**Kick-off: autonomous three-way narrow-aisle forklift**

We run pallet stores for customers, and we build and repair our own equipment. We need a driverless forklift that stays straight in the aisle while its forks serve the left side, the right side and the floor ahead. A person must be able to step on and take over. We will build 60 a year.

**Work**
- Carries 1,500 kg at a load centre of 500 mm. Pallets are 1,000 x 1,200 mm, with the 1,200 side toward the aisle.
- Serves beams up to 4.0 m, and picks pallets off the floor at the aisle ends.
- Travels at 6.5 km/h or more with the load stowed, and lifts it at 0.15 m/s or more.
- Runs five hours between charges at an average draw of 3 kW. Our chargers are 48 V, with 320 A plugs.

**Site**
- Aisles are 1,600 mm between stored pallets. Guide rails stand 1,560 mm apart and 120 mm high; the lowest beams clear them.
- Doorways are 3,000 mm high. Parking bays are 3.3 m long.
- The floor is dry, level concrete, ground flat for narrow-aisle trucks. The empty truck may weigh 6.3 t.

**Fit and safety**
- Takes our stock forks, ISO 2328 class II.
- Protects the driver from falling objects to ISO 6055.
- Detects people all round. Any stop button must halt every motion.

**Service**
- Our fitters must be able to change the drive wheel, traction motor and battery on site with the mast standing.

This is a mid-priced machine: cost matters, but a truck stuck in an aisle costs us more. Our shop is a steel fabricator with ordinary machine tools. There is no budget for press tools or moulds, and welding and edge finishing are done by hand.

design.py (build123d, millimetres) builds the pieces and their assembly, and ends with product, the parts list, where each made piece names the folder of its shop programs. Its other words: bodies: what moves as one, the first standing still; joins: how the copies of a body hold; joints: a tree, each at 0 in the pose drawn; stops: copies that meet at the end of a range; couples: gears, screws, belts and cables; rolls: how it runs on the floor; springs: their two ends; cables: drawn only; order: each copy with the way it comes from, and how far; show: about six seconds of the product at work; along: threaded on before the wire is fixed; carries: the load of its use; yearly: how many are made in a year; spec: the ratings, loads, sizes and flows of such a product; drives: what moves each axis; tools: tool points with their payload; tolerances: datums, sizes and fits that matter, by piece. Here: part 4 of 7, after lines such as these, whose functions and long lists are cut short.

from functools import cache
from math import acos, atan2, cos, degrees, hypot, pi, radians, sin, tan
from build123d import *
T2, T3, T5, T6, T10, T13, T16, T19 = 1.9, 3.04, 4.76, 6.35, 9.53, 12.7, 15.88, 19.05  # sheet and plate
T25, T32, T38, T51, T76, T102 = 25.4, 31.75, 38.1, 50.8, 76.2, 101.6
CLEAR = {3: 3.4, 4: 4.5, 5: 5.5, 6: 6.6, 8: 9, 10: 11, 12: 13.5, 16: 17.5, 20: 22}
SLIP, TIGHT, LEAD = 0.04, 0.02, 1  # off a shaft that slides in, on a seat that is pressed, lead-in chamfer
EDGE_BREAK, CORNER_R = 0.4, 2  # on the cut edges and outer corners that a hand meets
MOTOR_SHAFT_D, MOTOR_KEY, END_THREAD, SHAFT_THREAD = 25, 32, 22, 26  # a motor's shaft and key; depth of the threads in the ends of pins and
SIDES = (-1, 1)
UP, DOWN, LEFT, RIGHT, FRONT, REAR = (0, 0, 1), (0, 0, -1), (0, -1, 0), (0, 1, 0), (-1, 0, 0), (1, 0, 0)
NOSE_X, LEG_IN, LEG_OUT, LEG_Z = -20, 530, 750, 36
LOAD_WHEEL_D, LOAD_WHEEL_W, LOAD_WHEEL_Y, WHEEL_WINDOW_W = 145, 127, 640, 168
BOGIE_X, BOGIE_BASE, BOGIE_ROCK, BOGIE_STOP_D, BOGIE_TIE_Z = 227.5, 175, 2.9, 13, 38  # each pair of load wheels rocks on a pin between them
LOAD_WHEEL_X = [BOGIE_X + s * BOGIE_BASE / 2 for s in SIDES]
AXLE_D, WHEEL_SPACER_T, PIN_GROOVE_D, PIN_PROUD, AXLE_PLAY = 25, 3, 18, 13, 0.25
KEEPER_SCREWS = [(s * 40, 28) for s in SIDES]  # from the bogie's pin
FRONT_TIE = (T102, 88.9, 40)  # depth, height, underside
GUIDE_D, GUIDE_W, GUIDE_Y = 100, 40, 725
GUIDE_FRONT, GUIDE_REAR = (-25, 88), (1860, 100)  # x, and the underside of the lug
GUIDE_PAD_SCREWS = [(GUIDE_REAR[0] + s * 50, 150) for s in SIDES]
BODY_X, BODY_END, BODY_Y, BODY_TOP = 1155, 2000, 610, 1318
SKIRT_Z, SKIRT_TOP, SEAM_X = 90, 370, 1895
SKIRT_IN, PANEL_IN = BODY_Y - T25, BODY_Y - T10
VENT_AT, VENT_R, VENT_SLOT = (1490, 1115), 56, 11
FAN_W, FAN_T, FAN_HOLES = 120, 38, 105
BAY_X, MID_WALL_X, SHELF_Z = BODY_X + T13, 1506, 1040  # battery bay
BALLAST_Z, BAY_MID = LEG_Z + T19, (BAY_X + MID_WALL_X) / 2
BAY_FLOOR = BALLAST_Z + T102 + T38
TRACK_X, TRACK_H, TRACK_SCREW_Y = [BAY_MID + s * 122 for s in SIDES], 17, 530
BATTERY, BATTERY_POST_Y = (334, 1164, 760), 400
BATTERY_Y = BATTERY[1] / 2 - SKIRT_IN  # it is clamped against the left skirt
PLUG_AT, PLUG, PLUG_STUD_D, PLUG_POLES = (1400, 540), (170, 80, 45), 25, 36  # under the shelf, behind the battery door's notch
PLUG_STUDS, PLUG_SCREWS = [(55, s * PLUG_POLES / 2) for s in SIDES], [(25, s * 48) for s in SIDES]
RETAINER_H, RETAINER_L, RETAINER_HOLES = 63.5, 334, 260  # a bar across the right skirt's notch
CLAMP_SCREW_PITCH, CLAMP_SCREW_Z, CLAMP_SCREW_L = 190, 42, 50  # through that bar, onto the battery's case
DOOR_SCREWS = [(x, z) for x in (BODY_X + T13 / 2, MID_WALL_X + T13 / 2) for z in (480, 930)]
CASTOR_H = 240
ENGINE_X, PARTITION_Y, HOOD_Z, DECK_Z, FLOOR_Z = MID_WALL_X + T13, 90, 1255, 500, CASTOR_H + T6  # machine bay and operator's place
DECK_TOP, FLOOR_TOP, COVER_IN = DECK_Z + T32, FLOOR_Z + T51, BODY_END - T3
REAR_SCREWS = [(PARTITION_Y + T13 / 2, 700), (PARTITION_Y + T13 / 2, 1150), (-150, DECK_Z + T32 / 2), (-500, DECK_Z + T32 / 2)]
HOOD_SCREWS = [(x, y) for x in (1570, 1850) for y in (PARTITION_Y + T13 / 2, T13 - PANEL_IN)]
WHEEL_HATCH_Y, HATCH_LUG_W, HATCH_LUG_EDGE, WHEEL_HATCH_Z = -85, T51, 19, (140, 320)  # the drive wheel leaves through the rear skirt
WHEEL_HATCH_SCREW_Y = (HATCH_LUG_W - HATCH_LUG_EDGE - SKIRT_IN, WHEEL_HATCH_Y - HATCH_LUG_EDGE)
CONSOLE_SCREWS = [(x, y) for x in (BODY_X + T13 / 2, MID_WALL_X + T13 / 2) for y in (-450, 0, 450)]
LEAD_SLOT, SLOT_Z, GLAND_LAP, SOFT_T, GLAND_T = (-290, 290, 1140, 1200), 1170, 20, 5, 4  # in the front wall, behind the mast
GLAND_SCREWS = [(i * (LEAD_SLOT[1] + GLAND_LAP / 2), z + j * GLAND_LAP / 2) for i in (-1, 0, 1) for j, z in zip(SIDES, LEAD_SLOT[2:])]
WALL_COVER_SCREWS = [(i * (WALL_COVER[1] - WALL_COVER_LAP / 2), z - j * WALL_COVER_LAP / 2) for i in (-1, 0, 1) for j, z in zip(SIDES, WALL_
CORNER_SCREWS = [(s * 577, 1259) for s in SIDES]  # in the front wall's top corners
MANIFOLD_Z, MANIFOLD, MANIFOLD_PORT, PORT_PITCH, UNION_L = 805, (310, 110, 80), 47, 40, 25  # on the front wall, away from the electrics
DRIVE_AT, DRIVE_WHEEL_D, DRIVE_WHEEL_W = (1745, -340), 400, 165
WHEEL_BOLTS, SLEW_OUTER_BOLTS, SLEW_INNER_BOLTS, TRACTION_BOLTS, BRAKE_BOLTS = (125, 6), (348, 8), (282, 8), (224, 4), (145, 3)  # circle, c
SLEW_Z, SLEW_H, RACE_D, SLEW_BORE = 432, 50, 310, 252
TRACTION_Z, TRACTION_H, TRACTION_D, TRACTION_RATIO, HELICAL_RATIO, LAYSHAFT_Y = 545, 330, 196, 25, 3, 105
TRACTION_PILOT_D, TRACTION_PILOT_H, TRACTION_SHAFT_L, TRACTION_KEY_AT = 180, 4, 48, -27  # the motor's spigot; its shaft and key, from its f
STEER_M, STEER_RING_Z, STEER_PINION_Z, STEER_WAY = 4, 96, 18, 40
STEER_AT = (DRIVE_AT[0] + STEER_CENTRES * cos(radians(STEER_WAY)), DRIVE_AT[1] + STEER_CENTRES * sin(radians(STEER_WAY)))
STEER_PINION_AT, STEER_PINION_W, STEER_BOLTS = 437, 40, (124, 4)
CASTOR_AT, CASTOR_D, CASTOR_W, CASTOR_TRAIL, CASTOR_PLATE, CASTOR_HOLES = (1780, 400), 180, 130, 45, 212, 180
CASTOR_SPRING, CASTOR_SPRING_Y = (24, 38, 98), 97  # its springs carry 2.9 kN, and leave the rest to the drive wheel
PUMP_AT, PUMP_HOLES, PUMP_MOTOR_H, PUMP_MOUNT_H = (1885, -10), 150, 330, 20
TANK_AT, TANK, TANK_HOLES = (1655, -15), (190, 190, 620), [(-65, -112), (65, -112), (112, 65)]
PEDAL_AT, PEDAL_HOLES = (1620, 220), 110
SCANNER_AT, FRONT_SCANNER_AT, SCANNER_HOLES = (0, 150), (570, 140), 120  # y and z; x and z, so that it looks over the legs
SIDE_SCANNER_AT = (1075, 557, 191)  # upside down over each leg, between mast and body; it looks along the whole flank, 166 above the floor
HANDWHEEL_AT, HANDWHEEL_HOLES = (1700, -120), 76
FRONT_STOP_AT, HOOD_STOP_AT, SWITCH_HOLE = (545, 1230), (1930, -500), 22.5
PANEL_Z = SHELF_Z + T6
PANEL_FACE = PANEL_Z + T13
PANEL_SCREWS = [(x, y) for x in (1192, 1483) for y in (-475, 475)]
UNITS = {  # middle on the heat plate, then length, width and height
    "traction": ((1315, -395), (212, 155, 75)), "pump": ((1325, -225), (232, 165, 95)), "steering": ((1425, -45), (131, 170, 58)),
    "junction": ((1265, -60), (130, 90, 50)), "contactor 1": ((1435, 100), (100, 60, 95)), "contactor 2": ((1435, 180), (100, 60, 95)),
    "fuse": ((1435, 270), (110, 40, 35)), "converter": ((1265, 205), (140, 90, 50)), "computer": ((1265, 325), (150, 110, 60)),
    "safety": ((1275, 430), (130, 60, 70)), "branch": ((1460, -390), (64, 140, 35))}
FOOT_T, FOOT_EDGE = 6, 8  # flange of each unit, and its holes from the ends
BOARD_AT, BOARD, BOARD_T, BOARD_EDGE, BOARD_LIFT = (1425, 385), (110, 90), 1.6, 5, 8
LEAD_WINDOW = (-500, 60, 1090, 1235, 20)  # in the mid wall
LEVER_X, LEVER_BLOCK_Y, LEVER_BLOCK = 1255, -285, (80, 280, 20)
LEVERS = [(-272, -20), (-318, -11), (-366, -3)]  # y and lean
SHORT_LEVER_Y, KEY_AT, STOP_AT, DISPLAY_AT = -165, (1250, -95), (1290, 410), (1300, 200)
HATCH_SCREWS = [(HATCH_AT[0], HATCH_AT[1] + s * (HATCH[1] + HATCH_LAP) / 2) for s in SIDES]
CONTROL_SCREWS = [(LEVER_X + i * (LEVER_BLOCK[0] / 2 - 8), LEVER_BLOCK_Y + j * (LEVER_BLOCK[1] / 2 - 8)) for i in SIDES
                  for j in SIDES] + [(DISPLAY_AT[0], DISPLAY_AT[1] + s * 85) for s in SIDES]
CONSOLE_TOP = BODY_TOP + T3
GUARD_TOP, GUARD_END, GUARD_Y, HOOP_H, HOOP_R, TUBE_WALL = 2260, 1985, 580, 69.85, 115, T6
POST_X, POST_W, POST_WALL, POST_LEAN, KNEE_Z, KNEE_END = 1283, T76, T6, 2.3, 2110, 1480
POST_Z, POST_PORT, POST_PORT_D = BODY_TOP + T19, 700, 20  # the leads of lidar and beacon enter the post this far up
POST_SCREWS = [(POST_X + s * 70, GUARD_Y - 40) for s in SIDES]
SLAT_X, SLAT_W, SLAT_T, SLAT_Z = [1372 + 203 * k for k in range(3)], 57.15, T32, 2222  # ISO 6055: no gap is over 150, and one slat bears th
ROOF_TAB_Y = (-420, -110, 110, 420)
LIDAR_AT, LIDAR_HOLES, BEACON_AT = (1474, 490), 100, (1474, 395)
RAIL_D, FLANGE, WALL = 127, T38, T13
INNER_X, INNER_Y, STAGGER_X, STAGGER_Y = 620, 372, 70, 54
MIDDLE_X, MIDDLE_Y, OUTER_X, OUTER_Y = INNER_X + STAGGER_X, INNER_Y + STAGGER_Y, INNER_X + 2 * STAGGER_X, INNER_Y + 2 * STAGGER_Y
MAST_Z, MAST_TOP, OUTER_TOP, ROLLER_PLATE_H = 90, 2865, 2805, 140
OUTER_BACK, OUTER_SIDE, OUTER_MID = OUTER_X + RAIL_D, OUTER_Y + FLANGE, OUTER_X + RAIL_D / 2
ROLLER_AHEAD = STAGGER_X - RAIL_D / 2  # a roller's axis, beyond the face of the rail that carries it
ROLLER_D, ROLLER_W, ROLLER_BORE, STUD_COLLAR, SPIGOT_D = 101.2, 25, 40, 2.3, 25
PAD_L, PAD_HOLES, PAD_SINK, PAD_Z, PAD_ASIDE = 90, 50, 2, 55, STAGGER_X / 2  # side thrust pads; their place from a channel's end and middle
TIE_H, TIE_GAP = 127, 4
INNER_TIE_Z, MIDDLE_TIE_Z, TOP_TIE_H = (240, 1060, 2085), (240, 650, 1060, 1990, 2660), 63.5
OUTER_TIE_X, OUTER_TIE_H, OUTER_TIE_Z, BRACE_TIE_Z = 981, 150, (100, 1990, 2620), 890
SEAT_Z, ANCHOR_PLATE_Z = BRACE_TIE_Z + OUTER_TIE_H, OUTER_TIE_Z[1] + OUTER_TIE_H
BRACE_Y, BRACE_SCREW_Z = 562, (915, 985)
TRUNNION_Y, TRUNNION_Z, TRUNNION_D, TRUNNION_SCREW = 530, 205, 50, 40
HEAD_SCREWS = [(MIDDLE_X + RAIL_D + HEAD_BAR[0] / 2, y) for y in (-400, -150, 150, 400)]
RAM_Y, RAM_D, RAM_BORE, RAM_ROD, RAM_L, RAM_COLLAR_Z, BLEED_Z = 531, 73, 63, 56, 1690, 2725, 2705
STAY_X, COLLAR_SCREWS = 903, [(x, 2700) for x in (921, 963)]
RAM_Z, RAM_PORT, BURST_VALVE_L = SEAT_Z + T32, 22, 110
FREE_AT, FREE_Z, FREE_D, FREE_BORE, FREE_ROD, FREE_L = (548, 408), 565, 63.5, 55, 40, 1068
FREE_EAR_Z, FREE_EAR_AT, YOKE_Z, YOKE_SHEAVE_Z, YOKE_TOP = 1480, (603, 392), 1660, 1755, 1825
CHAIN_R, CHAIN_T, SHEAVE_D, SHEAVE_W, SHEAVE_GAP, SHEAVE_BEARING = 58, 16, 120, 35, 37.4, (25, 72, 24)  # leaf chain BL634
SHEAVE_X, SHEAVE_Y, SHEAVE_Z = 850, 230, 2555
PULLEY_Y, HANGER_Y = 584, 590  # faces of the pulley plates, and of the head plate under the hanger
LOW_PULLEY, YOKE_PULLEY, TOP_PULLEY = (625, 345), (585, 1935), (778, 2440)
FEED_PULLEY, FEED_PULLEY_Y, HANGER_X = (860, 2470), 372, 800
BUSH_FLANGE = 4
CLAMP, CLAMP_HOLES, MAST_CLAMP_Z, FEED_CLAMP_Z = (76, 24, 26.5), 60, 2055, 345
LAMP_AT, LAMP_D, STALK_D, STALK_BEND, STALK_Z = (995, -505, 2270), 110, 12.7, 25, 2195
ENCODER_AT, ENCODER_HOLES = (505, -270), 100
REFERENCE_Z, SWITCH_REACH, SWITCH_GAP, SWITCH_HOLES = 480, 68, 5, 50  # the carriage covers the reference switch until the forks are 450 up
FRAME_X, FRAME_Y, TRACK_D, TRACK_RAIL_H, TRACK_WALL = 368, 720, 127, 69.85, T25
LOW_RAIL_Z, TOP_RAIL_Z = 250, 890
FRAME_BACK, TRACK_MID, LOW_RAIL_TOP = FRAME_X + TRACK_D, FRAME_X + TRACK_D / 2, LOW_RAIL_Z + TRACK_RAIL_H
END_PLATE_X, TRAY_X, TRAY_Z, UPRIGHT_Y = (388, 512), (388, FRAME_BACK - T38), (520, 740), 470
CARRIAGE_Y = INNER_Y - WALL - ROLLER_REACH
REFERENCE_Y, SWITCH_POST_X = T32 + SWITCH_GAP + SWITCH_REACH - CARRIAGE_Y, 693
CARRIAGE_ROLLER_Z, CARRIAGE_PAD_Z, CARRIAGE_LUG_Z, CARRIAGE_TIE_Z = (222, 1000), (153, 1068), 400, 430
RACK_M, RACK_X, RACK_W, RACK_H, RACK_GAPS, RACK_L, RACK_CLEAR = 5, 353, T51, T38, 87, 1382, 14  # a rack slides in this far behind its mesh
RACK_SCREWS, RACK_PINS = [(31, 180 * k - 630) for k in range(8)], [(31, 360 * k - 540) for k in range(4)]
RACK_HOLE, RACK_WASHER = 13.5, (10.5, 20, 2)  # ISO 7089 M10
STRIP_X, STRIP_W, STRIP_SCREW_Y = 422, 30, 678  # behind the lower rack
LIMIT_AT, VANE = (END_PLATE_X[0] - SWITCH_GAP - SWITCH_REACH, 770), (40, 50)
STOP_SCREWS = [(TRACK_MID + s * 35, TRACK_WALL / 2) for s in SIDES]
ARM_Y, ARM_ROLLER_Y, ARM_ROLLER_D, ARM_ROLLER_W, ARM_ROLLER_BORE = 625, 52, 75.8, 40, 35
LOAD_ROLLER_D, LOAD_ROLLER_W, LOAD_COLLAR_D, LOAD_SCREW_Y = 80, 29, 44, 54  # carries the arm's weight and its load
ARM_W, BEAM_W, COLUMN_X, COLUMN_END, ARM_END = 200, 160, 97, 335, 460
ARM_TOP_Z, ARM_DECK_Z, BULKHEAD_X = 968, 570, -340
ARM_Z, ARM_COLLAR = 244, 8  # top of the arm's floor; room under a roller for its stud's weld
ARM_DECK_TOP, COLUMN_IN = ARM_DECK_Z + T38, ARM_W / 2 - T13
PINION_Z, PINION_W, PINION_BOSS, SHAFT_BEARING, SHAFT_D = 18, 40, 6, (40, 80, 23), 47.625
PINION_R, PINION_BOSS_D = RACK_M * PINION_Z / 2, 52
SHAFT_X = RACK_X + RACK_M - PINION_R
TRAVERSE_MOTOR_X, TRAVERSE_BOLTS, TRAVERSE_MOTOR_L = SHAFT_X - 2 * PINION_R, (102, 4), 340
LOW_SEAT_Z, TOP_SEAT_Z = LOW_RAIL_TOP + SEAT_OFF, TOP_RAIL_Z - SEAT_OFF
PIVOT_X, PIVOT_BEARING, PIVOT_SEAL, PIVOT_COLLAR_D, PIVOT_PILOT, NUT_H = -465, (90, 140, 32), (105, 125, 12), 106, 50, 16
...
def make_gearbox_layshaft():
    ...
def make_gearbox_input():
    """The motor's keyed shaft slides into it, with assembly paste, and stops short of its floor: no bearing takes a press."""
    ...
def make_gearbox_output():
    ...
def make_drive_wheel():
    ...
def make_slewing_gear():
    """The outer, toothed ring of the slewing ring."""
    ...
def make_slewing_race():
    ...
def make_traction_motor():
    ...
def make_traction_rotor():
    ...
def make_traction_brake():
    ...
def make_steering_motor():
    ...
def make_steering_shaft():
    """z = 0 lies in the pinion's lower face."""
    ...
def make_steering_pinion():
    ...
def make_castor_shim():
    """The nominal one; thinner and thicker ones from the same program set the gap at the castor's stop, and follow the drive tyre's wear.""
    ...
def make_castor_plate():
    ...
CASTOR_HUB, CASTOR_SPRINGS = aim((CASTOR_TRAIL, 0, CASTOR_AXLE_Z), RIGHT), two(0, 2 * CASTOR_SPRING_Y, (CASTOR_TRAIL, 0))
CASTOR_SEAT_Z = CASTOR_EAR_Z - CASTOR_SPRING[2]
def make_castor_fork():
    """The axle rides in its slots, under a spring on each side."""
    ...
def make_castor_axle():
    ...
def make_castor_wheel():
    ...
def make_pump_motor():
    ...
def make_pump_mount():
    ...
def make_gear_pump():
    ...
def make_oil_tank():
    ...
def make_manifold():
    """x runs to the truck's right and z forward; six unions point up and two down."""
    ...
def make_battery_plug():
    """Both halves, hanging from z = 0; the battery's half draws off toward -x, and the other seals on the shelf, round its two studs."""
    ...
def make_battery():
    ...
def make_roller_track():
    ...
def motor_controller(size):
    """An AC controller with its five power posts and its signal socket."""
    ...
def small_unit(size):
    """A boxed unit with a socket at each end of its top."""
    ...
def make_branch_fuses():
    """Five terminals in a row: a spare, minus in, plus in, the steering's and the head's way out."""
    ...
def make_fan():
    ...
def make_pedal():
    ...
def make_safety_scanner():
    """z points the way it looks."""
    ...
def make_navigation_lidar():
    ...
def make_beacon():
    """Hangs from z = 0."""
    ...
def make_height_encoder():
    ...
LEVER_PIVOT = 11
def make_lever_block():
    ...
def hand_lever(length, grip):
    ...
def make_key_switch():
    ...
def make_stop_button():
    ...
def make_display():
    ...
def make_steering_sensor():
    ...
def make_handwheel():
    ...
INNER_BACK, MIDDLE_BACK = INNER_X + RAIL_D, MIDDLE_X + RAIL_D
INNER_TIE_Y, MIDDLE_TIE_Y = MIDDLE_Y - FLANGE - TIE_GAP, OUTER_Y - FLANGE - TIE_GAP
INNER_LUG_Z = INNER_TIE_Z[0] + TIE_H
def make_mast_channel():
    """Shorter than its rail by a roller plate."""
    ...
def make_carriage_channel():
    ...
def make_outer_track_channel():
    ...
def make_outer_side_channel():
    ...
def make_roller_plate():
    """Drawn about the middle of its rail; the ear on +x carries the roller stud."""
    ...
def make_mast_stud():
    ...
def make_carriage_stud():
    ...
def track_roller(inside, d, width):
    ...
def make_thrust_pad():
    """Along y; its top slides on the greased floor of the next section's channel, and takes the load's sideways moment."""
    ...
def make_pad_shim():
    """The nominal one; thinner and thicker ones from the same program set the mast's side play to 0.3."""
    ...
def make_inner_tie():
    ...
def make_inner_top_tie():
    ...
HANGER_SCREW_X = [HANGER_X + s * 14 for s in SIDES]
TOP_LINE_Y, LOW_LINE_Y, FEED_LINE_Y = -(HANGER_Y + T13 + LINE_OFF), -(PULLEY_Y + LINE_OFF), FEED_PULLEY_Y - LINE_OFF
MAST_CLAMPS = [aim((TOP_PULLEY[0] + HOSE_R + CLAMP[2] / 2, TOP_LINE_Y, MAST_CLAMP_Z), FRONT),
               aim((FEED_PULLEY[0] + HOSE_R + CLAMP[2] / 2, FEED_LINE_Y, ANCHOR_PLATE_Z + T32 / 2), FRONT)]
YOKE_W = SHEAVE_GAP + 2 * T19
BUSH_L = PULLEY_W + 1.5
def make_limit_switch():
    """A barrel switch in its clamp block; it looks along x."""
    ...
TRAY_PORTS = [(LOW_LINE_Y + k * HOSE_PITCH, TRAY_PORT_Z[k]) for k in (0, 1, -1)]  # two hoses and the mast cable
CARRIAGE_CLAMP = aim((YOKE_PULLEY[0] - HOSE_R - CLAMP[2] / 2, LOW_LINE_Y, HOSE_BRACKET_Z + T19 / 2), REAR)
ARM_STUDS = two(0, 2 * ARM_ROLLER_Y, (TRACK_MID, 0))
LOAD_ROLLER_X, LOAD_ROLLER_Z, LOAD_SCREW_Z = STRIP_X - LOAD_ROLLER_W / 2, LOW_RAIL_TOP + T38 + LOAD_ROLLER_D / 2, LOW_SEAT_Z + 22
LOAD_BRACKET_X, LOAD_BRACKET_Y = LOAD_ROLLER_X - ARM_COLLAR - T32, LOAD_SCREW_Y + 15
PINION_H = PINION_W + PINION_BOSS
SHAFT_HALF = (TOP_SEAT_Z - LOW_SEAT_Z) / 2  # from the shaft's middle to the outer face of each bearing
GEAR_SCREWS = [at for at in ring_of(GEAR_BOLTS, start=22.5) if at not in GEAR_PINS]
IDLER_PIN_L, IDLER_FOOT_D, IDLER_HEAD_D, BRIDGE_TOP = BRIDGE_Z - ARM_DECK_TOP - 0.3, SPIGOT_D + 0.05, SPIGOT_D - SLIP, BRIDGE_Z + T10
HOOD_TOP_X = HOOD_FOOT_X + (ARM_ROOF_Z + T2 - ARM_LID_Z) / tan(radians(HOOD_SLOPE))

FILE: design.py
def blank_cover_top():
    """The lid, the hood's slope and the roof."""
    half, r, turn = ARM_W / 2 - T2 - 0.1, 3, tan(radians(HOOD_SLOPE / 2))
    bend, first = allowance(T2, r, HOOD_SLOPE), HOOD_FOOT_X - r * turn
    second = first + bend + (ARM_ROOF_Z + T2 - ARM_LID_Z) / sin(radians(HOOD_SLOPE)) - (2 * r + T2) * turn
    shift = second + bend - HOOD_TOP_X - (r + T2) * turn  # from x on the roof to x in the blank
    with BuildSketch() as blank:
        rect(PIVOT_X, ROOF_END + shift, -half, half)
        disc(2 * half, (PIVOT_X, 0))
        holes(CLEAR[6], *[(x + shift, y) for x, y in ROOF_SCREWS], *LID_SCREWS)
    return blank.sketch, T2, r, [(first, HOOD_SLOPE), (second, -HOOD_SLOPE)]


def make_cover_top():
    with BuildPart() as cover:
        add(folded(*blank_cover_top()))
        break_edges(sheet_faces(cover, T2))
    return cover.part


# ================================================================ fork carrier and forks
CARRIER_SCREWS = four(2 * CARRIER_SCREW_X, LUG_PITCH, (0, PIVOT_MID))
COUNTERBORE, LIP_LAND = (33, 20.5), 2.6  # the lip's slope ends in a flat at its root
LIP_ROOT = T32 - LIP_T - (LIP_H - LIP_LAND) * LIP_SLOPE
TOOLING_HOLES = four(2 * FORK_X, CARRIER_H - 110, (0, CARRIER_Z + CARRIER_H / 2))  # hold it on the mill, behind the forks


def make_fork_carrier():
    """z = 0 is its back."""
    x, mid = CARRIER_W / 2, CARRIER_Z + CARRIER_H / 2
    with BuildPart() as carrier:
        with BuildSketch():
            outline(*across_x((x, CARRIER_Z), (x, mid - 115, 10), (x - 62, mid - 95, 22), (x - 62, mid + 95, 22), (x, mid + 115, 10), (x, CARRIER_TOP)))
            for s in SIDES:
                outline((s * 75, mid - 48, 30), (s * 278, mid - 80, 35), (s * 278, mid + 80, 35), (s * 75, mid + 48, 30), mode=Mode.SUBTRACT)
            holes(CLEAR[20], *CARRIER_SCREWS)
            holes(CLEAR[6], *TOOLING_HOLES)
            holes(12, *FORK_STOPS)
        extrude(amount=T32)
        bore(COUNTERBORE[0], T32 - COUNTERBORE[1], T32, *CARRIER_SCREWS)
        with BuildSketch(Plane.YZ) as lips:  # behind the hook lips
            for edge, s in ((CARRIER_Z, 1), (CARRIER_TOP, -1)):
                root = edge + s * LIP_H
                outline((edge, 0), (root, 0), (root, LIP_ROOT), (root - s * LIP_LAND, LIP_ROOT), (edge, T32 - LIP_T))
        extrude(lips.sketch, x, dir=REAR, both=True, mode=Mode.SUBTRACT)
        chamfer(carrier.edges().filter_by(Plane.YZ).filter_by(lambda edge: abs(edge.center().Y - mid) > CARRIER_H / 2 - LIP_H - 1), EDGE_BREAK)  # the ends of the lips
        for at in NOTCH_X:
            block(at - NOTCH_W / 2, at + NOTCH_W / 2, CARRIER_TOP - NOTCH_DEPTH, CARRIER_TOP + 10, 0, T32, T5, mode=Mode.SUBTRACT)
        break_edges(plate_faces(carrier), COUNTERBORE[0], CLEAR[6])
        tapped(5, 10, *[aim((s * PALLET_SENSOR_HOLES / 2, CARRIER_Z, T32 - LIP_T / 2), LEFT) for s in SIDES])
    return carrier.part


def make_fork():
    """y = 0 is the back of the shank."""
    tip, sole, claw, reach = -FORK_T - FORK_L, FORK_Z - FORK_T, LIP_T + 0.4, LIP_H - 1
    with BuildPart() as fork:
        with BuildSketch(Plane.YZ):
            outline((0, sole, 55), (0, CARRIER_Z - 26), (T32, CARRIER_Z - 26), (T32, CARRIER_Z + reach), (claw + reach * LIP_SLOPE, CARRIER_Z + reach),
                    (claw, CARRIER_Z - 0.3), (0, CARRIER_Z - 0.3), (0, CARRIER_TOP), (claw, CARRIER_TOP),
                    (claw + reach * LIP_SLOPE, CARRIER_TOP - reach), (T32, CARRIER_TOP - reach), (T32, FORK_TOP, 8), (-FORK_T, FORK_TOP, 6),
                    (-FORK_T, FORK_Z, 25), (tip, FORK_Z), (tip, FORK_Z - 10), (tip + 650, sole))
        extrude(amount=FORK_W / 2, both=True)
        with BuildSketch():
            outline((-FORK_W / 2, 2 * T32), (-FORK_W / 2, tip, 45), (FORK_W / 2, tip, 45), (FORK_W / 2, 2 * T32))
        extrude(amount=FORK_TOP, mode=Mode.INTERSECT)
        bore(LATCH_D + 0.5, CARRIER_TOP, FORK_TOP, (0, LIP_T / 2))
        bore(20, FORK_TOP - LATCH_THREAD - 3, FORK_TOP, (0, LIP_T / 2))
    return fork.part


def make_latch_body():
    """z = 0 lies on the fork's hook."""
    with BuildPart() as body:
        rod(20, -LATCH_THREAD, 0)
        hexagon(24, 0, 6)
        bore(LATCH_D + 0.1, -LATCH_THREAD, -2)
        bore(7.1, -2, 6)
    return body.part


def make_latch_pin():
    """Its spring, inside the body, drops it into a notch of the carrier."""
    r, tip = LATCH_D / 2, CARRIER_TOP - LATCH_IN - FORK_TOP
    with BuildPart() as pin:
        turned((0, tip), (r - LEAD, tip), (r, tip + LEAD), (r, -2 - LATCH_LIFT), (3.5, -2 - LATCH_LIFT), (3.5, 6), (8, 6), (8, 12), (14, 15), (14, 20), (0, 22))
    return pin.part


def make_pallet_sensor():
    with BuildPart() as sensor:
        block(-PALLET_SENSOR_HOLES / 2 - 8, PALLET_SENSOR_HOLES / 2 + 8, -12, 14, -8, 0, 3)
        block(-15, 15, -14, 22, -36, -8, 4)
        rod(18, 0, 20, aim((0, 0, -22), LEFT))
        bore(CLEAR[5], -8, 0, *two(PALLET_SENSOR_HOLES, 0))
    return sensor.part


# ================================================================ places
ARM = Pos(0, ARM_Y, 0)
PIVOT = ARM * Pos(PIVOT_X, 0, 0)
DRIVE = Pos(*DRIVE_AT)
LAYSHAFT = DRIVE * Pos(0, LAYSHAFT_Y, 0)
CASTOR = Pos(*CASTOR_AT, CASTOR_H)
PUMP = Pos(*PUMP_AT, DECK_TOP + PUMP_MOUNT_H)
SCANNERS = [cross_at(BODY_END) * Pos(*SCANNER_AT), Location(Plane((FRONT_SCANNER_AT[0], 0, FRONT_SCANNER_AT[1]), x_dir=LEFT, z_dir=FRONT)),
            *[Location(Plane((x, s * y, z), x_dir=(s, 0, 0), z_dir=(0, s, 0))) for x, y, z in [SIDE_SCANNER_AT] for s in SIDES]]
STOP_BUTTONS = [Pos(*STOP_AT, CONSOLE_TOP), Pos(*HOOD_STOP_AT, HOOD_Z + T3), aim((BODY_X, *FRONT_STOP_AT), FRONT)]
BATTERY_CLAMPS = [aim((BAY_MID + s * CLAMP_SCREW_PITCH / 2, BODY_Y, BAY_FLOOR + CLAMP_SCREW_Z), RIGHT) for s in SIDES]
VALVE_WALL = Location(Plane((BODY_X, 0, MANIFOLD_Z), x_dir=RIGHT, z_dir=FRONT))
HATCH_LUGS = [Pos(BODY_END - T25 - T19 / 2, y + s * (HATCH_LUG_W / 2 - HATCH_LUG_EDGE), SKIRT_Z) * Rot(0, 0, -90 * s) for s, y in zip(SIDES, WHEEL_HATCH_SCREW_Y)]
LAMP = Pos(*LAMP_AT)
FAN = flank_at(FAN_T - PANEL_IN) * Pos(*VENT_AT)
POSTS = [Pos(POST_X, s * GUARD_Y, POST_Z) * Rot(0, POST_LEAN, 0) for s in SIDES]
POST_PORTS = [place * aim((POST_W / 2, 0, POST_PORT), REAR) for place in POSTS]
LIDAR_Z = SLAT_Z + SLAT_T / 2
LEVER_TOP = Pos(LEVER_X, LEVER_BLOCK_Y, CONSOLE_TOP)
HANDWHEEL = Pos(*HANDWHEEL_AT, HOOD_Z + T3)
STEER_PINION = Pos(*STEER_AT, STEER_PINION_AT) * Rot(0, 0, in_mesh(0, STEER_RING_Z, STEER_PINION_Z, STEER_WAY))
BOGIES = [Pos(BOGIE_X, s * LOAD_WHEEL_Y, AXLE_Z) for s in SIDES]
LOAD_WHEELS = [aim((x, s * LOAD_WHEEL_Y, AXLE_Z), RIGHT) for s in SIDES for x in LOAD_WHEEL_X]
WHEEL_BEARINGS = [wheel * aim((0, 0, s * LOAD_WHEEL_W / 2), (0, 0, -s)) for wheel in LOAD_WHEELS for s in SIDES]
GUIDES = [Pos(x, s * GUIDE_Y, z) for x, z in (GUIDE_FRONT, GUIDE_REAR) for s in SIDES]
PINS = [Location(Plane((OUTER_MID, s * (TRUNNION_Y + T38), TRUNNION_Z), x_dir=REAR, z_dir=(0, s, 0))) for s in SIDES]
FREE_RAMS = [Pos(FREE_AT[0], s * FREE_AT[1], FREE_Z) for s in SIDES]
MAIN_RAMS = [Pos(OUTER_MID, s * RAM_Y, RAM_Z) for s in SIDES]
SHEAVES = [aim((SHEAVE_X, s * SHEAVE_Y, SHEAVE_Z), (0, s, 0)) for s in SIDES] + [aim((FREE_AT[0], s * FREE_AT[1], YOKE_SHEAVE_Z), FRONT) for s in SIDES]
PULLEYS = [aim((x, y, z), LEFT) for (x, z), y in ((LOW_PULLEY, -PULLEY_Y), (YOKE_PULLEY, -PULLEY_Y), (TOP_PULLEY, -HANGER_Y - T13), (FEED_PULLEY, FEED_PULLEY_Y))]
ANCHORS = [Pos(x, s * y, z + T32) * Rot(0, 0, turn) for x, y, z, turn in (
    (SHEAVE_X + CHAIN_R, SHEAVE_Y, ANCHOR_PLATE_Z, 0), (SHEAVE_X - CHAIN_R, SHEAVE_Y, INNER_LUG_Z, 0),
    (FREE_AT[0], FREE_AT[1] + CHAIN_R, FREE_EAR_Z, 90), (FREE_AT[0], FREE_AT[1] - CHAIN_R, CARRIAGE_LUG_Z, 90)) for s in SIDES]
CLAMPS = [Location(Plane(c.position, x_dir=RIGHT, z_dir=way)) for c,
          way in zip([*MAST_CLAMPS, CARRIAGE_CLAMP, Pos(INNER_BACK + T19 + T13, FEED_LINE_Y, FEED_CLAMP_Z)], (FRONT, FRONT, REAR, REAR))]
SHAFT_TURN = -degrees(ARM_Y / PINION_R)
SHAFT = ARM * Pos(SHAFT_X, 0, (LOW_SEAT_Z + TOP_SEAT_Z) / 2) * Rot(0, 0, SHAFT_TURN)
TRAVERSE_MOTOR = ARM * Pos(TRAVERSE_MOTOR_X, 0, TOP_SEAT_Z - T25)
TRAVERSE_OUT = TRAVERSE_MOTOR * Rot(0, 0, in_mesh(SHAFT_TURN, PINION_Z, PINION_Z, 180))
PINIONS = [SHAFT * Rot(180, 0, 0) * Pos(0, 0, SHAFT_HALF), SHAFT * Pos(0, 0, SHAFT_HALF), TRAVERSE_OUT * Pos(0, 0, T25)]
IDLER_TURN = in_mesh(0, SWING_GEAR_Z, IDLER_Z, 0)
IDLER = ARM * Pos(IDLER_X, 0, FIRST_AT) * Rot(0, 0, IDLER_TURN)
SWING_MOTOR = ARM * Pos(SWING_MOTOR_X, 0, ARM_DECK_Z)
SWING_OUT = SWING_MOTOR * Rot(0, 0, in_mesh(IDLER_TURN, IDLER_WHEEL_Z, SWING_PINION_Z, 0))
SWING_PINION = SWING_OUT * Pos(0, 0, FIRST_AT - ARM_DECK_Z)
MOTOR_KEYS = [place * key_at(MOTOR_SHAFT_D, z) for place, z in ((STEER_PINION, STEER_PINION_W / 2), (SWING_PINION, FIRST_W / 2), (DRIVE, TRACTION_Z + TRACTION_KEY_AT))]
SPINDLE = PIVOT * Rot(0, 0, -90)
TAPERS = [PIVOT * Pos(0, 0, PIVOT_LOW), PIVOT * Pos(0, 0, ARM_DECK_TOP) * Rot(180, 0, 0)]
FORKS = [PIVOT * Pos(s * FORK_X, -CARRIER_FACE, 0) for s in SIDES]
LATCHES = [fork * Pos(0, LIP_T / 2, FORK_TOP) for fork in FORKS]
PALLET_SENSOR = PIVOT * Pos(0, LIP_T / 2 - CARRIER_FACE, CARRIER_Z)
STOPS = flanks(FRAME_Y, T10)
LIMITS = [ARM * Location(Plane((LIMIT_AT[0], s * COLUMN_IN, LIMIT_AT[1]), x_dir=REAR, z_dir=(0, -s, 0))) for s in SIDES]
REFERENCE = Location(Plane((SWITCH_POST_X, REFERENCE_Y, REFERENCE_Z), x_dir=LEFT, z_dir=FRONT))
TRAY_BACK = TRAY_X[1]
ELBOWS = [Location(Plane((TRAY_BACK - T6, *at), x_dir=RIGHT, z_dir=FRONT)) for at in TRAY_PORTS[:2]]
TRAY_GROMMET = aim((TRAY_BACK, *TRAY_PORTS[2]), REAR)
STRIP = Pos(STRIP_X, 0, LOW_RAIL_TOP)
LOAD_STUD = ARM * aim((LOAD_BRACKET_X + T32, 0, LOAD_ROLLER_Z), REAR)
RACKS = [Pos(RACK_X, 0, LOW_RAIL_TOP), Pos(RACK_X, 0, TOP_RAIL_Z) * Rot(180, 0, 0)]
RACK_SEATS = [rack * place for rack in RACKS for place in on_top(RACK_H, RACK_SCREWS)]
ROLLER_WASHER = LOAD_STUD * Pos(0, 0, ARM_COLLAR + LOAD_ROLLER_W)
SAFETY_MODULE = ARM * Location(Plane((COLUMN_X, 0, SAFETY_Z), x_dir=RIGHT, z_dir=FRONT))
WIDE_WASHER = (10.5, 30, 2.5)  # ISO 7093 M10
WASHERS = [p * aim((0, 0, -YOKE_W / 2 - 0.3), DOWN) for p in SHEAVES] + [STEER_PINION * aim((0, 0, 0), DOWN), SWING_PINION * Pos(0, 0, FIRST_W)]


def rails(x, y, z, facing):
    """The left and right channel of a mast section whose front is at x; facing 1 opens them outward."""
    return [Pos(x + RAIL_D / 2, s * y, z) * Rot(0, 0, 90 - 90 * s * facing) for s in SIDES]


def hung(x, y, top):
    """The same, opening inward and turned end for end, so that the thrust pads are at the top."""
    return [place * Rot(0, 180, 0) for place in rails(x, y, top, -1)]


def roller_plates(x, y, z, top):
    """Top plates lie inboard and point forward, bottom plates lie outboard and point back."""
    return [Pos(x + RAIL_D / 2, s * y + (-s if top else s) * WALL / 2, z) * Rot(0, 0, 180 * top) * flank_at(WALL / 2) for s in SIDES]


ROLLER_PLATES = [(INNER_X, INNER_Y, MAST_Z, False), (MIDDLE_X, MIDDLE_Y, MAST_Z, False), (MIDDLE_X, MIDDLE_Y, MAST_TOP - ROLLER_PLATE_H, True),
                 (OUTER_X, OUTER_Y, OUTER_TOP - ROLLER_PLATE_H, True)]
MAST_STUDS = [aim((x - ROLLER_AHEAD if top else x + RAIL_D + ROLLER_AHEAD, s * (y - WALL if top else y + WALL), z + ROLLER_PLATE_H / 2), (0, -s if top else s, 0))
              for x, y, z, top in ROLLER_PLATES for s in SIDES] + [aim((INNER_X + RAIL_D / 2, s * CARRIAGE_Y, z), (0, s, 0)) for s in SIDES for z in CARRIAGE_ROLLER_Z]
PADS = [Location(Plane((x + RAIL_D / 2 + (-PAD_ASIDE if top else PAD_ASIDE), s * (y - WALL if top else y + WALL),
                        z - PAD_Z if top else z + ROLLER_PLATE_H + PAD_Z), x_dir=REAR, z_dir=(0, -s if top else s, 0)))
        for x, y, z, top in ROLLER_PLATES for s in SIDES] + [Location(Plane((INNER_X + RAIL_D / 2, s * CARRIAGE_Y, z), x_dir=UP, z_dir=(0, s, 0)))
                                                             for s in SIDES for z in CARRIAGE_PAD_Z]
ARM_STUD_PLACES = [ARM * aim((x, y, z), way) for z, way in ((ARM_Z, UP), (ARM_TOP_Z, DOWN)) for x, y in ARM_STUDS]


def at_each(place, centres, z=0):
    return [place * Pos(x, y, z) for x, y in centres]


# Screws, all set in medium thread lock; the blackened cap screws are of class 12.9. Name: (kind, thread, length, places)
SCREWS = {
    "Keeper screw": ("ISO4017", 8, 45, [aim((BOGIE_X + x, s * (LEG_IN - T6), AXLE_Z + z), (0, -s, 0)) for s in SIDES for x, z in KEEPER_SCREWS]),
    "Axle screw": ("ISO4026", 8, 12, [bogie * aim((s * ((BOGIE_BASE + AXLE_D - SLIP) / 2 + 12), side * (BOGIE_IN + T16 / 2), 0), (s, 0, 0))
                                     for bogie in BOGIES for s in SIDES for side in SIDES]),
    "Wheel hatch screw": ("ISO4762", 12, 45, [aim((BODY_END, y, z), REAR) for y in WHEEL_HATCH_SCREW_Y for z in WHEEL_HATCH_Z]),
    "Manifold screw": ("ISO4762", 6, 16, at_each(VALVE_WALL, feet(MANIFOLD), FOOT_T)),
    "Plug screw": ("ISO4762", 6, 12, [aim((x, y, SHELF_Z - FOOT_T), DOWN) for x, y in on_plug(PLUG_SCREWS)]),
    "Guide screw": ("ISO4762", 12, 35, [aim((x, s * (BODY_Y + T13), z), (0, s, 0)) for s in SIDES for x, z in GUIDE_PAD_SCREWS]),
    "Trunnion screw": ("ISO4762", 8, 25, [pin * Pos(TRUNNION_SCREW, 0, 8) for pin in PINS]),
    "Brace screw": ("ISO4762", 16, 45, [aim((OUTER_TIE_X, s * BRACE_Y, z), FRONT) for s in SIDES for z in BRACE_SCREW_Z]),
    "Track screw": ("ISO4762", 8, 20, on_top(BAY_FLOOR + 5, [(x, s * TRACK_SCREW_Y) for x in TRACK_X for s in SIDES])),
    "Retainer screw": ("ISO4762", 12, 90, on_top(BAY_FLOOR + RETAINER_H, two(RETAINER_HOLES, 0, (BAY_MID, BODY_Y - T25 / 2)))),
    "Battery clamp screw": ("ISO4017", 16, CLAMP_SCREW_L, [p * Pos(0, 0, BATTERY_Y + BATTERY[1] / 2 + CLAMP_SCREW_L - BODY_Y) for p in BATTERY_CLAMPS]),
    "Battery door screw": ("ISO7380", 6, 20, [aim((x, BODY_Y, z), RIGHT) for x, z in DOOR_SCREWS]),
    "Wall cover screw": ("ISO7380", 6, 12, [aim((x, y, z), FRONT) for x, centres in ((BODY_X - T3, WALL_COVER_SCREWS), (BODY_X, CORNER_SCREWS)) for y, z in centres]),
    "Rear door screw": ("ISO7380", 6, 12, [aim((BODY_END, y, z), REAR) for y, z in REAR_SCREWS]),

    "Hood screw": ("ISO7380", 6, 12, on_top(HOOD_Z + T3, HOOD_SCREWS)),
    "Console screw": ("ISO7380", 6, 12, on_top(CONSOLE_TOP, CONSOLE_SCREWS)),
    "Grommet screw": ("ISO7380", 6, 16, [aim((BODY_X - GLAND_T - T3, y, z), FRONT) for y, z in GLAND_SCREWS]),
    "Heat plate screw": ("ISO4762", 6, 20, on_top(PANEL_FACE, PANEL_SCREWS)),
    "Unit screw": ("ISO4762", 6, 16, on_top(PANEL_FACE + FOOT_T, UNIT_SCREWS)),
    "Board screw": ("ISO4762", 3, 6, on_top(PANEL_FACE + BOARD_LIFT + BOARD_T, BOARD_HOLES)),
    "Fan screw": ("ISO4762", 4, 45, [aim((x, FAN_T - PANEL_IN, z), RIGHT) for x, z in four(FAN_HOLES, FAN_HOLES, VENT_AT)]),
    "Control screw": ("ISO4762", 4, 12, on_top(CONSOLE_TOP + 5, CONTROL_SCREWS)),
    "Handwheel screw": ("ISO4762", 4, 8, [HANDWHEEL * aim((x, y, -T3), DOWN) for x, y in two(HANDWHEEL_HOLES, 0)]),
    "Post screw": ("ISO4762", 16, 40, on_top(POST_Z, [(x, s * y) for s in SIDES for x, y in POST_SCREWS])),
    "Lidar screw": ("ISO4762", 6, 16, on_top(LIDAR_Z + T10 + 6, two(0, LIDAR_HOLES, LIDAR_AT))),
    "Scanner screw": ("ISO4762", 6, 16, [place for scanner in SCANNERS for place in at_each(scanner, two(SCANNER_HOLES, 0), 6)]),
    "Pedal screw": ("ISO4762", 6, 16, on_top(FLOOR_TOP + 6, two(0, PEDAL_HOLES, PEDAL_AT))),
    "Encoder screw": ("ISO4762", 6, 16, on_top(BALLAST_Z + 6, two(0, ENCODER_HOLES, ENCODER_AT))),
    "Castor screw": ("ISO4762", 12, 35, [aim((x, y, CASTOR_H - 10), DOWN) for x, y in four(CASTOR_HOLES, CASTOR_HOLES, CASTOR_AT)]),
    "Wheel screw": ("ISO4762", 16, 45, [DRIVE * HUB * aim((x, y, -10), DOWN) for x, y in ring_of(WHEEL_BOLTS)]),
    "Slewing gear screw": ("ISO4762", 12, 55, at_each(DRIVE, ring_of(SLEW_OUTER_BOLTS, start=22.5), SLEW_Z + SLEW_H - 15)),
    "Slewing race screw": ("ISO4762", 12, 50, at_each(DRIVE, ring_of(SLEW_INNER_BOLTS, start=22.5), DECK_TOP)),
    "Traction motor screw": ("ISO4762", 10, 30, at_each(DRIVE, ring_of(TRACTION_BOLTS), TRACTION_Z + 14)),
    "Brake screw": ("ISO4762", 8, 60, at_each(DRIVE, ring_of(BRAKE_BOLTS, start=0), TRACTION_Z + TRACTION_H + 46)),
    "Steering motor screw": ("ISO4762", 8, 25, on_top(DECK_TOP + 12, ring_of(STEER_BOLTS, STEER_AT, 0))),
    "Pump motor screw": ("ISO4762", 8, 20, at_each(PUMP, four(PUMP_HOLES, PUMP_HOLES), 12)),
    "Pump screw": ("ISO4762", 10, 30, at_each(PUMP, two(0, 106.4), PUMP_MOTOR_H + 14)),
    "Tank screw": ("ISO4762", 8, 20, on_top(DECK_TOP + 6, TANK_SCREWS)),
    "Head screw": ("ISO4762", 16, 60, on_top(MAST_TOP + T38, HEAD_SCREWS + two(0, 2 * RAM_Y, (OUTER_MID, 0)))),
    "Collar screw": ("ISO4762", 10, 25, [aim((x, s * (OUTER_SIDE + T10), z), (0, s, 0)) for s in SIDES for x, z in COLLAR_SCREWS]),
    "Hanger screw": ("ISO4762", 10, 30, [aim((x, -HANGER_Y - T13, MAST_TOP + T25 / 2), LEFT) for x in HANGER_SCREW_X]),
    "Ram screw": ("ISO4762", 12, 55, on_top(FREE_EAR_Z + T32, [(FREE_EAR_AT[0], s * FREE_EAR_AT[1]) for s in SIDES])),
    "Yoke screw": ("ISO10642", 10, 45, on_top(YOKE_Z + T25, [(FREE_AT[0], s * FREE_AT[1]) for s in SIDES])),
    "Pulley screw": ("ISO4762", 12, 70, [p * Pos(0, 0, BUSH_L + BUSH_FLANGE) for p in PULLEYS]),
    "Pad screw": ("ISO10642", 6, 35, [place for pad in PADS for place in at_each(pad, two(0, PAD_HOLES), T3 + T25 - PAD_SINK)]),
    "Strip screw": ("ISO10642", 10, 55, at_each(STRIP, two(0, 2 * STRIP_SCREW_Y), T38)),
    "Load bracket screw": ("ISO4762", 16, 60, [ARM * aim((LOAD_BRACKET_X + T32, s * LOAD_SCREW_Y, LOAD_SCREW_Z), REAR) for s in SIDES]),
    "Beam cover screw": ("ISO7380", 6, 12, [ARM * aim((x, BEAM_W / 2 + T3, z), RIGHT) for x, z in HAND_SCREWS]),
    "Clamp screw": ("ISO4762", 6, 35, [c * Pos(x, y, CLAMP[2]) for c in CLAMPS for x, y in two(CLAMP_HOLES, 0)]),
    "Rack screw": ("ISO4017", 10, 60, [p * Pos(0, 0, RACK_WASHER[2]) for p in RACK_SEATS]),
    "Roller screw": ("ISO10642", 10, 30, [ROLLER_WASHER * Pos(0, 0, T10)]),
    "Stop screw": ("ISO4762", 10, 25, [aim((x, s * (FRAME_Y + T10), TOP_RAIL_Z + z), (0, s, 0)) for s in SIDES for x, z in STOP_SCREWS]),
    "Switch screw": ("ISO4762", 5, 30, [p * Pos(x, y, 20) for p in (*LIMITS, REFERENCE) for x, y in two(0, SWITCH_HOLES)]),
    "Pinion screw": ("ISO4762", 12, 25, [p * Pos(0, 0, PINION_H + T6) for p in PINIONS]),
    "Traverse motor screw": ("ISO10642", 10, 45, at_each(TRAVERSE_MOTOR, ring_of(TRAVERSE_BOLTS), T25)),
    "Swing motor screw": ("ISO10642", 10, 55, at_each(SWING_MOTOR, ring_of(SWING_BOLTS), T38)),
    "Swing gear screw": ("ISO4762", 12, 60, at_each(PIVOT, GEAR_SCREWS, SWING_GEAR_AT + SWING_W)),
    "Bridge screw": ("ISO4762", 10, 120, at_each(ARM, BRIDGE_SCREWS, BRIDGE_TOP)),
    "Sensor screw": ("ISO4762", 4, 12, at_each(PIVOT, two(0, SENSOR_HOLES), BRIDGE_TOP + 5)),
    "Head unit screw": ("ISO4762", 6, 16, at_each(ARM, feet(VALVE, VALVE_AT) + feet(MODULE, MODULE_AT), ARM_DECK_TOP + FOOT_T)
                        + at_each(SAFETY_MODULE, feet(SAFETY), FOOT_T)),
    "Arm cover screw": ("ISO7380", 6, 12,
                        [ARM * aim((x, s * ARM_W / 2, ARM_COVER_SCREW_Z), (0, s, 0)) for s in SIDES
                         for x in ARM_COVER_SCREW_X] + at_each(ARM, ROOF_SCREWS, ARM_ROOF_Z + T2) + at_each(ARM, LID_SCREWS, ARM_LID_Z)),
    "Carrier screw": ("ISO4762", 20, 40, [PIVOT * aim((x, COUNTERBORE[1] - CARRIER_FACE, z), LEFT) for x, z in CARRIER_SCREWS]),
    "Fork stop screw": ("ISO4762", 12, 25, [PIVOT * aim((x, -CARRIER_FACE, z), LEFT) for x, z in FORK_STOPS]),
    "Pallet sensor screw": ("ISO4762", 5, 16, [PALLET_SENSOR * aim((x, y, -8), DOWN) for x, y in two(PALLET_SENSOR_HOLES, 0)]),
    "End screw": ("ISO4762", 10, 20, [p * Pos(0, 0, WIDE_WASHER[2]) for p in WASHERS]),
}


def screws(name):
    kind, m, length, places = SCREWS[name]
    screw = button_screw(length) if kind == "ISO7380" else {"ISO4762": cap_screw, "ISO4017": hex_bolt, "ISO10642": sunk_screw, "ISO4026": set_screw}[kind](m, length)
    return copies(screw, places)


def copies(piece, places):
    return [place * piece for place in places]


def unit_at(name):
    return Pos(*UNITS[name][0], PANEL_FACE)


if __name__ == "__main__":
    assembly = Compound(children=[
        Pos(0, 0, LEG_Z) * make_belly_plate(),  # Belly plate-1
        Pos(0, 0, LEG_Z) * make_left_leg(),  # Left leg-1
        Pos(0, 0, LEG_Z) * make_right_leg(),  # Right leg-1
        athwart(NOSE_X + FRONT_TIE[0] / 2, LEG_IN, FRONT_TIE[2] + FRONT_TIE[1] / 2) * make_front_tie(),  # Front tie-1
        *copies(make_guide_lug(), levels(GUIDE_FRONT[1], T32)),  # Guide lug
        *copies(make_trunnion_bracket(), flanks(TRUNNION_Y, T38)),  # Trunnion bracket
        cross_at(BODY_X) * make_front_wall(),  # Front wall-1
        flank_at(-SKIRT_IN) * make_left_skirt(),  # Left skirt-1
        flank_at(BODY_Y) * make_right_skirt(),  # Right skirt-1
        Pos(0, 0, BALLAST_Z) * make_ballast_slab(),  # Ballast slab-1
        *copies(make_bay_slab(), [Pos(BAY_MID, 0, BAY_FLOOR - T38) * Rot(0, 0, turn) for turn in (180, 0)]),  # Bay slab
        cross_at(MID_WALL_X) * make_mid_wall(),  # Mid wall-1
        cross_at(BODY_END - T25) * make_rear_skirt(),  # Rear skirt-1
        *copies(make_hatch_lug(), HATCH_LUGS),  # Hatch lug
        cross_at(BODY_END - T25) * make_wheel_hatch(),  # Wheel hatch-1
        Pos(0, 0, SCANNER_AT[1] + 52) * make_scanner_guard(),  # Scanner guard-1
        cross_at(FRONT_SCANNER_AT[0]) * make_scanner_bracket(),  # Scanner bracket-1
        *copies(make_side_scanner_bracket(), flanks(SIDE_SCANNER_AT[1] - T10, T10)),  # Side scanner bracket
        cross_at(SWITCH_POST_X) * make_switch_post(),  # Switch post-1
        flank_at(PARTITION_Y + T13) * make_partition(),  # Partition-1
        *copies(make_rear_slab(), [flank_at(PARTITION_Y - k * T102) for k in range(2)]),  # Rear slab
        flank_at(PARTITION_Y + T13 + T102) * make_floor_slab(),  # Floor slab-1
        Pos(0, 0, FLOOR_Z) * make_floor_plate(),  # Floor plate-1
        Pos(0, 0, DECK_Z) * make_drive_deck(),  # Drive deck-1
        Pos(0, 0, SHELF_Z) * make_shelf(),  # Shelf-1
        flank_at(-PANEL_IN) * make_left_panel(),  # Left panel-1
        flank_at(BODY_Y) * make_right_panel(),  # Right panel-1
        flank_at(BODY_Y) * Pos(SEAM_X + 3, 0, 0) * make_corner_cover(),  # Corner cover-1
        Pos(0, 0, HOOD_Z - T13) * make_hood_ledge(),  # Hood ledge-1
        *copies(make_post_pad(), levels(BODY_TOP - T25, T25)),  # Post pad
        *copies(make_brace(), flanks(BRACE_Y - T38 / 2, T38)),  # Brace
        *copies(make_bogie_plate(), [bogie * place for bogie in BOGIES for place in flanks(BOGIE_IN, T16)]),  # Bogie plate
        *copies(make_bogie_tie(), [bogie * athwart(0, BOGIE_IN, BOGIE_TIE_Z) for bogie in BOGIES]),  # Bogie tie
        *copies(make_bogie_pin(), [aim((BOGIE_X, s * LEG_IN, AXLE_Z), (0, s, 0)) for s in SIDES]),  # Bogie pin
        *copies(make_load_wheel(), LOAD_WHEELS),  # Load wheel
        *copies(bearing_ring(WHEEL_BEARING, False), WHEEL_BEARINGS),  # Wheel bearing inner ring
        *copies(bearing_ring(WHEEL_BEARING, True), WHEEL_BEARINGS),  # Wheel bearing outer ring
        *copies(make_wheel_spacer(), [w * aim((0, 0, s * LOAD_WHEEL_W / 2), (0, 0, s)) for w in LOAD_WHEELS for s in SIDES]),  # Wheel spacer
        *copies(make_axle(), LOAD_WHEELS),  # Axle
        *copies(make_axle_keeper(), [Pos(BOGIE_X, 0, AXLE_Z) * place for place in flanks(LEG_IN - T6, T6)]),  # Axle keeper
        *copies(make_guide_pad(), flanks(BODY_Y, T13)),  # Guide pad
        *copies(make_guide_arm(), levels(GUIDE_REAR[1], T25)),  # Guide arm
        *copies(make_guide_rib(), [Pos(GUIDE_REAR[0], 0, 0) * Rot(0, 0, 90 - 90 * s) * cross_at(-T13 / 2) for s in SIDES]),  # Guide rib
        *copies(make_guide_roller(), GUIDES),  # Guide roller
        *copies(make_guide_roller_stud(), GUIDES),  # Guide roller stud
        CASTOR * make_castor_shim(),  # Castor shim-1
        CASTOR * make_castor_plate(),  # Castor plate-1
        CASTOR * make_castor_fork(),  # Castor fork-1
        CASTOR * make_castor_axle(),  # Castor axle-1
        *copies(ring(*CASTOR_SPRING), at_each(CASTOR, CASTOR_SPRINGS, CASTOR_SEAT_Z)),  # Castor spring
        CASTOR * CASTOR_HUB * make_castor_wheel(),  # Castor wheel-1
        DRIVE * make_drive_gearbox(),  # Drive gearbox-1
        DRIVE * make_gearbox_input(),  # Gearbox input-1
        LAYSHAFT * make_gearbox_layshaft(),  # Gearbox layshaft-1
        DRIVE * HUB * make_gearbox_output(),  # Gearbox output-1
        DRIVE * HUB * make_drive_wheel(),  # Drive wheel-1
        DRIVE * Pos(0, 0, SLEW_Z) * make_slewing_gear(),  # Slewing gear-1
        DRIVE * Pos(0, 0, SLEW_Z) * make_slewing_race(),  # Slewing race-1
        DRIVE * Pos(0, 0, TRACTION_Z) * make_traction_motor(),  # Traction motor-1
        DRIVE * Pos(0, 0, TRACTION_Z) * make_traction_rotor(),  # Traction rotor-1
        DRIVE * Pos(0, 0, TRACTION_Z + TRACTION_H) * make_traction_brake(),  # Traction brake-1
        Pos(*STEER_AT, DECK_TOP) * make_steering_motor(),  # Steering motor-1
        STEER_PINION * make_steering_shaft(),  # Steering shaft-1
        STEER_PINION * make_steering_pinion(),  # Steering pinion-1
        *copies(key(MOTOR_SHAFT_D, MOTOR_KEY), MOTOR_KEYS),  # Motor key
        *copies(ring(*WIDE_WASHER), WASHERS),  # Wide washer
        *copies(make_pump_mount(), on_top(DECK_TOP, four(PUMP_HOLES, PUMP_HOLES, PUMP_AT))),  # Pump mount
        PUMP * make_pump_motor(),  # Pump motor-1
        PUMP * Pos(0, 0, PUMP_MOTOR_H) * make_gear_pump(),  # Gear pump-1
        Pos(*TANK_AT, DECK_TOP) * make_oil_tank(),  # Oil tank-1
        *copies(make_roller_track(), on_top(BAY_FLOOR, [(x, 0) for x in TRACK_X])),  # Battery track
        Pos(BAY_MID, BATTERY_Y, BAY_FLOOR + TRACK_H) * make_battery(),  # Battery-1
        cross_at(BAY_MID - RETAINER_L / 2) * Pos(BODY_Y - T25 / 2, BAY_FLOOR + RETAINER_H / 2) * make_battery_retainer(),  # Battery retainer-1
        *copies(nut(16, 24, 8), BATTERY_CLAMPS),  # Clamp lock nut
        flank_at(BODY_Y) * make_battery_door(),  # Battery door-1
        Pos(0, 0, PANEL_Z) * make_heat_plate(),  # Heat plate-1
        unit_at("traction") * motor_controller(UNITS["traction"][1]),  # Traction controller-1
        unit_at("pump") * motor_controller(UNITS["pump"][1]),  # Pump controller-1
        unit_at("steering") * small_unit(UNITS["steering"][1]),  # Steering controller-1
        VALVE_WALL * make_manifold(),  # Lift manifold-1
        *copies(small_unit(UNITS["contactor 1"][1]), [unit_at("contactor 1"), unit_at("contactor 2")]),  # Main contactor
        unit_at("junction") * small_unit(UNITS["junction"][1]),  # Mast junction box-1
        unit_at("fuse") * small_unit(UNITS["fuse"][1]),  # Main fuse-1
        Pos(*PLUG_AT, SHELF_Z) * make_battery_plug(),  # Battery plug-1
        unit_at("converter") * small_unit(UNITS["converter"][1]),  # Converter-1
        unit_at("computer") * small_unit(UNITS["computer"][1]),  # Vehicle computer-1
        unit_at("safety") * small_unit(UNITS["safety"][1]),  # Safety controller-1
        unit_at("branch") * make_branch_fuses(),  # Branch fuse block-1
        *copies(make_board_spacer(), on_top(PANEL_FACE, BOARD_HOLES)),  # Board spacer
        Pos(*BOARD_AT, PANEL_FACE + BOARD_LIFT) * make_interlock_board(),  # Interlock board-1
        FAN * make_fan(),  # Fan-1
        cross_at(BODY_X - T3) * make_wall_cover(),  # Wall cover-1
        cross_at(BODY_X - SOFT_T) * make_hose_grommet(),  # Hose grommet-1
        *copies(ring(CLEAR[6], 10, GLAND_T), at_each(cross_at(BODY_X - GLAND_T), GLAND_SCREWS)),  # Grommet spacer
        cross_at(BODY_X - GLAND_T - T3) * make_grommet_frame(),  # Grommet frame-1
        *copies(edge_trim(*DUCT_WINDOW), [cross_at(BODY_X), cross_at(MID_WALL_X)]),  # Duct trim
        cross_at(MID_WALL_X) * edge_trim(*LEAD_WINDOW),  # Edge trim-1
        Pos(0, 0, FLOOR_TOP) * make_floor_mat(),  # Floor mat-1
        Pos(*PEDAL_AT, FLOOR_TOP) * make_pedal(),  # Presence pedal-1
        *copies(make_safety_scanner(), SCANNERS),  # Safety scanner
        REFERENCE * make_limit_switch(),  # Height reference switch-1
        Pos(*ENCODER_AT, BALLAST_Z) * make_height_encoder(),  # Height encoder-1
        flank_at(T3 - BODY_Y) * Pos(SEAM_X + 3, 0, 0) * make_rear_door(),  # Rear door-1
        Pos(0, 0, HOOD_Z) * make_hood(),  # Hood-1
        HANDWHEEL * make_steering_sensor(),  # Steering sensor-1
        HANDWHEEL * make_handwheel(),  # Handwheel-1
        Pos(0, 0, BODY_TOP) * Rot(0, 0, 180) * make_console(),  # Console-1
        *copies(clinch_nut(4), [aim((x, y, BODY_TOP), DOWN) for x, y in CONTROL_SCREWS]),  # Control nut
        *copies(clinch_nut(6), [aim((x, y, BODY_TOP), DOWN) for x, y in HATCH_SCREWS]),  # Hatch nut
        Pos(0, 0, CONSOLE_TOP) * make_fuse_hatch(),  # Fuse hatch-1
        *copies(make_thumb_screw(), on_top(CONSOLE_TOP + T3, HATCH_SCREWS)),  # Thumb screw
        LEVER_TOP * make_lever_block(),  # Lever block-1
        *copies(hand_lever(165, 13), [Pos(LEVER_X, y, CONSOLE_TOP + LEVER_PIVOT) * Rot(0, lean, 0) for y, lean in LEVERS]),  # Hand lever
        Pos(LEVER_X, SHORT_LEVER_Y, CONSOLE_TOP + LEVER_PIVOT) * hand_lever(122, 8),  # Travel lever-1
        Pos(*KEY_AT, CONSOLE_TOP) * make_key_switch(),  # Key switch-1
        *copies(make_stop_button(), STOP_BUTTONS),  # Emergency stop button
        *copies(nut(22, 28, 6), [Pos(*KEY_AT, BODY_TOP - 6), *[place * Pos(0, 0, -t - 6) for place, t in zip(STOP_BUTTONS, (T3, T3, T13))], Pos(*BEACON_AT, LIDAR_Z + T10)]),  # Switch nut
        Pos(*DISPLAY_AT, CONSOLE_TOP) * make_display(),  # Display-1
        *copies(make_post_foot(), levels(BODY_TOP, T19)),  # Post foot
        *copies(make_guard_post(), POSTS),  # Guard post

        *copies(make_post_strip(), [post * Pos((POST_W + T6) / 2, 0, 1.8) for post in POSTS]),  # Post strip
        *copies(grommet(15, POST_PORT_D, POST_WALL), POST_PORTS),  # Post grommet
        *copies(make_guard_knee(), flanks(GUARD_IN, T38)),  # Guard knee
        Pos(0, 0, HOOP_Z) * make_guard_hoop(),  # Guard hoop-1
        *copies(make_guard_slat(), [athwart(x, GUARD_IN, SLAT_Z) for x in SLAT_X]),  # Guard slat
        *copies(make_roof_tab(), on_top(SLAT_Z - SLAT_T / 2, [(x, y) for x in (SLAT_X[2] - SLAT_W / 2, HOOP_END - T38 / 2) for y in ROOF_TAB_Y])),  # Roof tab
        Pos(0, 0, LIDAR_Z) * make_lidar_plate(),  # Lidar plate-1
        Pos(*LIDAR_AT, LIDAR_Z + T10) * make_navigation_lidar(),  # Navigation lidar-1
        Pos(*BEACON_AT, LIDAR_Z) * make_beacon(),  # Warning beacon-1

        *copies(make_carriage_channel(), rails(INNER_X, INNER_Y, MAST_Z, -1)),  # Carriage channel
        *copies(make_mast_channel(), rails(INNER_X, INNER_Y, MAST_Z + ROLLER_PLATE_H, 1) + hung(MIDDLE_X, MIDDLE_Y, MAST_TOP - ROLLER_PLATE_H) + rails(MIDDLE_X, MIDDLE_Y, MAST_Z + ROLLER_PLATE_H, 1)),  # Mast channel
        *copies(make_outer_track_channel(), hung(OUTER_X, OUTER_Y, OUTER_TOP - ROLLER_PLATE_H)),  # Outer track channel
        *copies(make_outer_side_channel(), rails(OUTER_X, OUTER_Y, MAST_Z, 1)),  # Outer side channel
        *copies(make_roller_plate(), [place for plate in ROLLER_PLATES for place in roller_plates(*plate)]),  # Roller plate
        *copies(make_mast_stud(), MAST_STUDS[:8]),  # Mast stud
        *copies(make_carriage_stud(), MAST_STUDS[8:]),  # Carriage stud
        *copies(track_roller(ROLLER_BORE, ROLLER_D, ROLLER_W), [stud * Pos(0, 0, STUD_COLLAR) for stud in MAST_STUDS]),  # Mast roller
        *copies(make_pad_shim(), PADS),  # Pad shim
        *copies(make_thrust_pad(), [pad * Pos(0, 0, T3) for pad in PADS]),  # Thrust pad
        *copies(make_inner_tie(), [athwart(INNER_BACK + T19 / 2, INNER_TIE_Y, z + TIE_H / 2) for z in INNER_TIE_Z]),  # Inner tie
        athwart(INNER_BACK + T19 / 2, INNER_TIE_Y, MAST_TOP - T25 - TOP_TIE_H / 2) * make_inner_top_tie(),  # Inner top tie-1
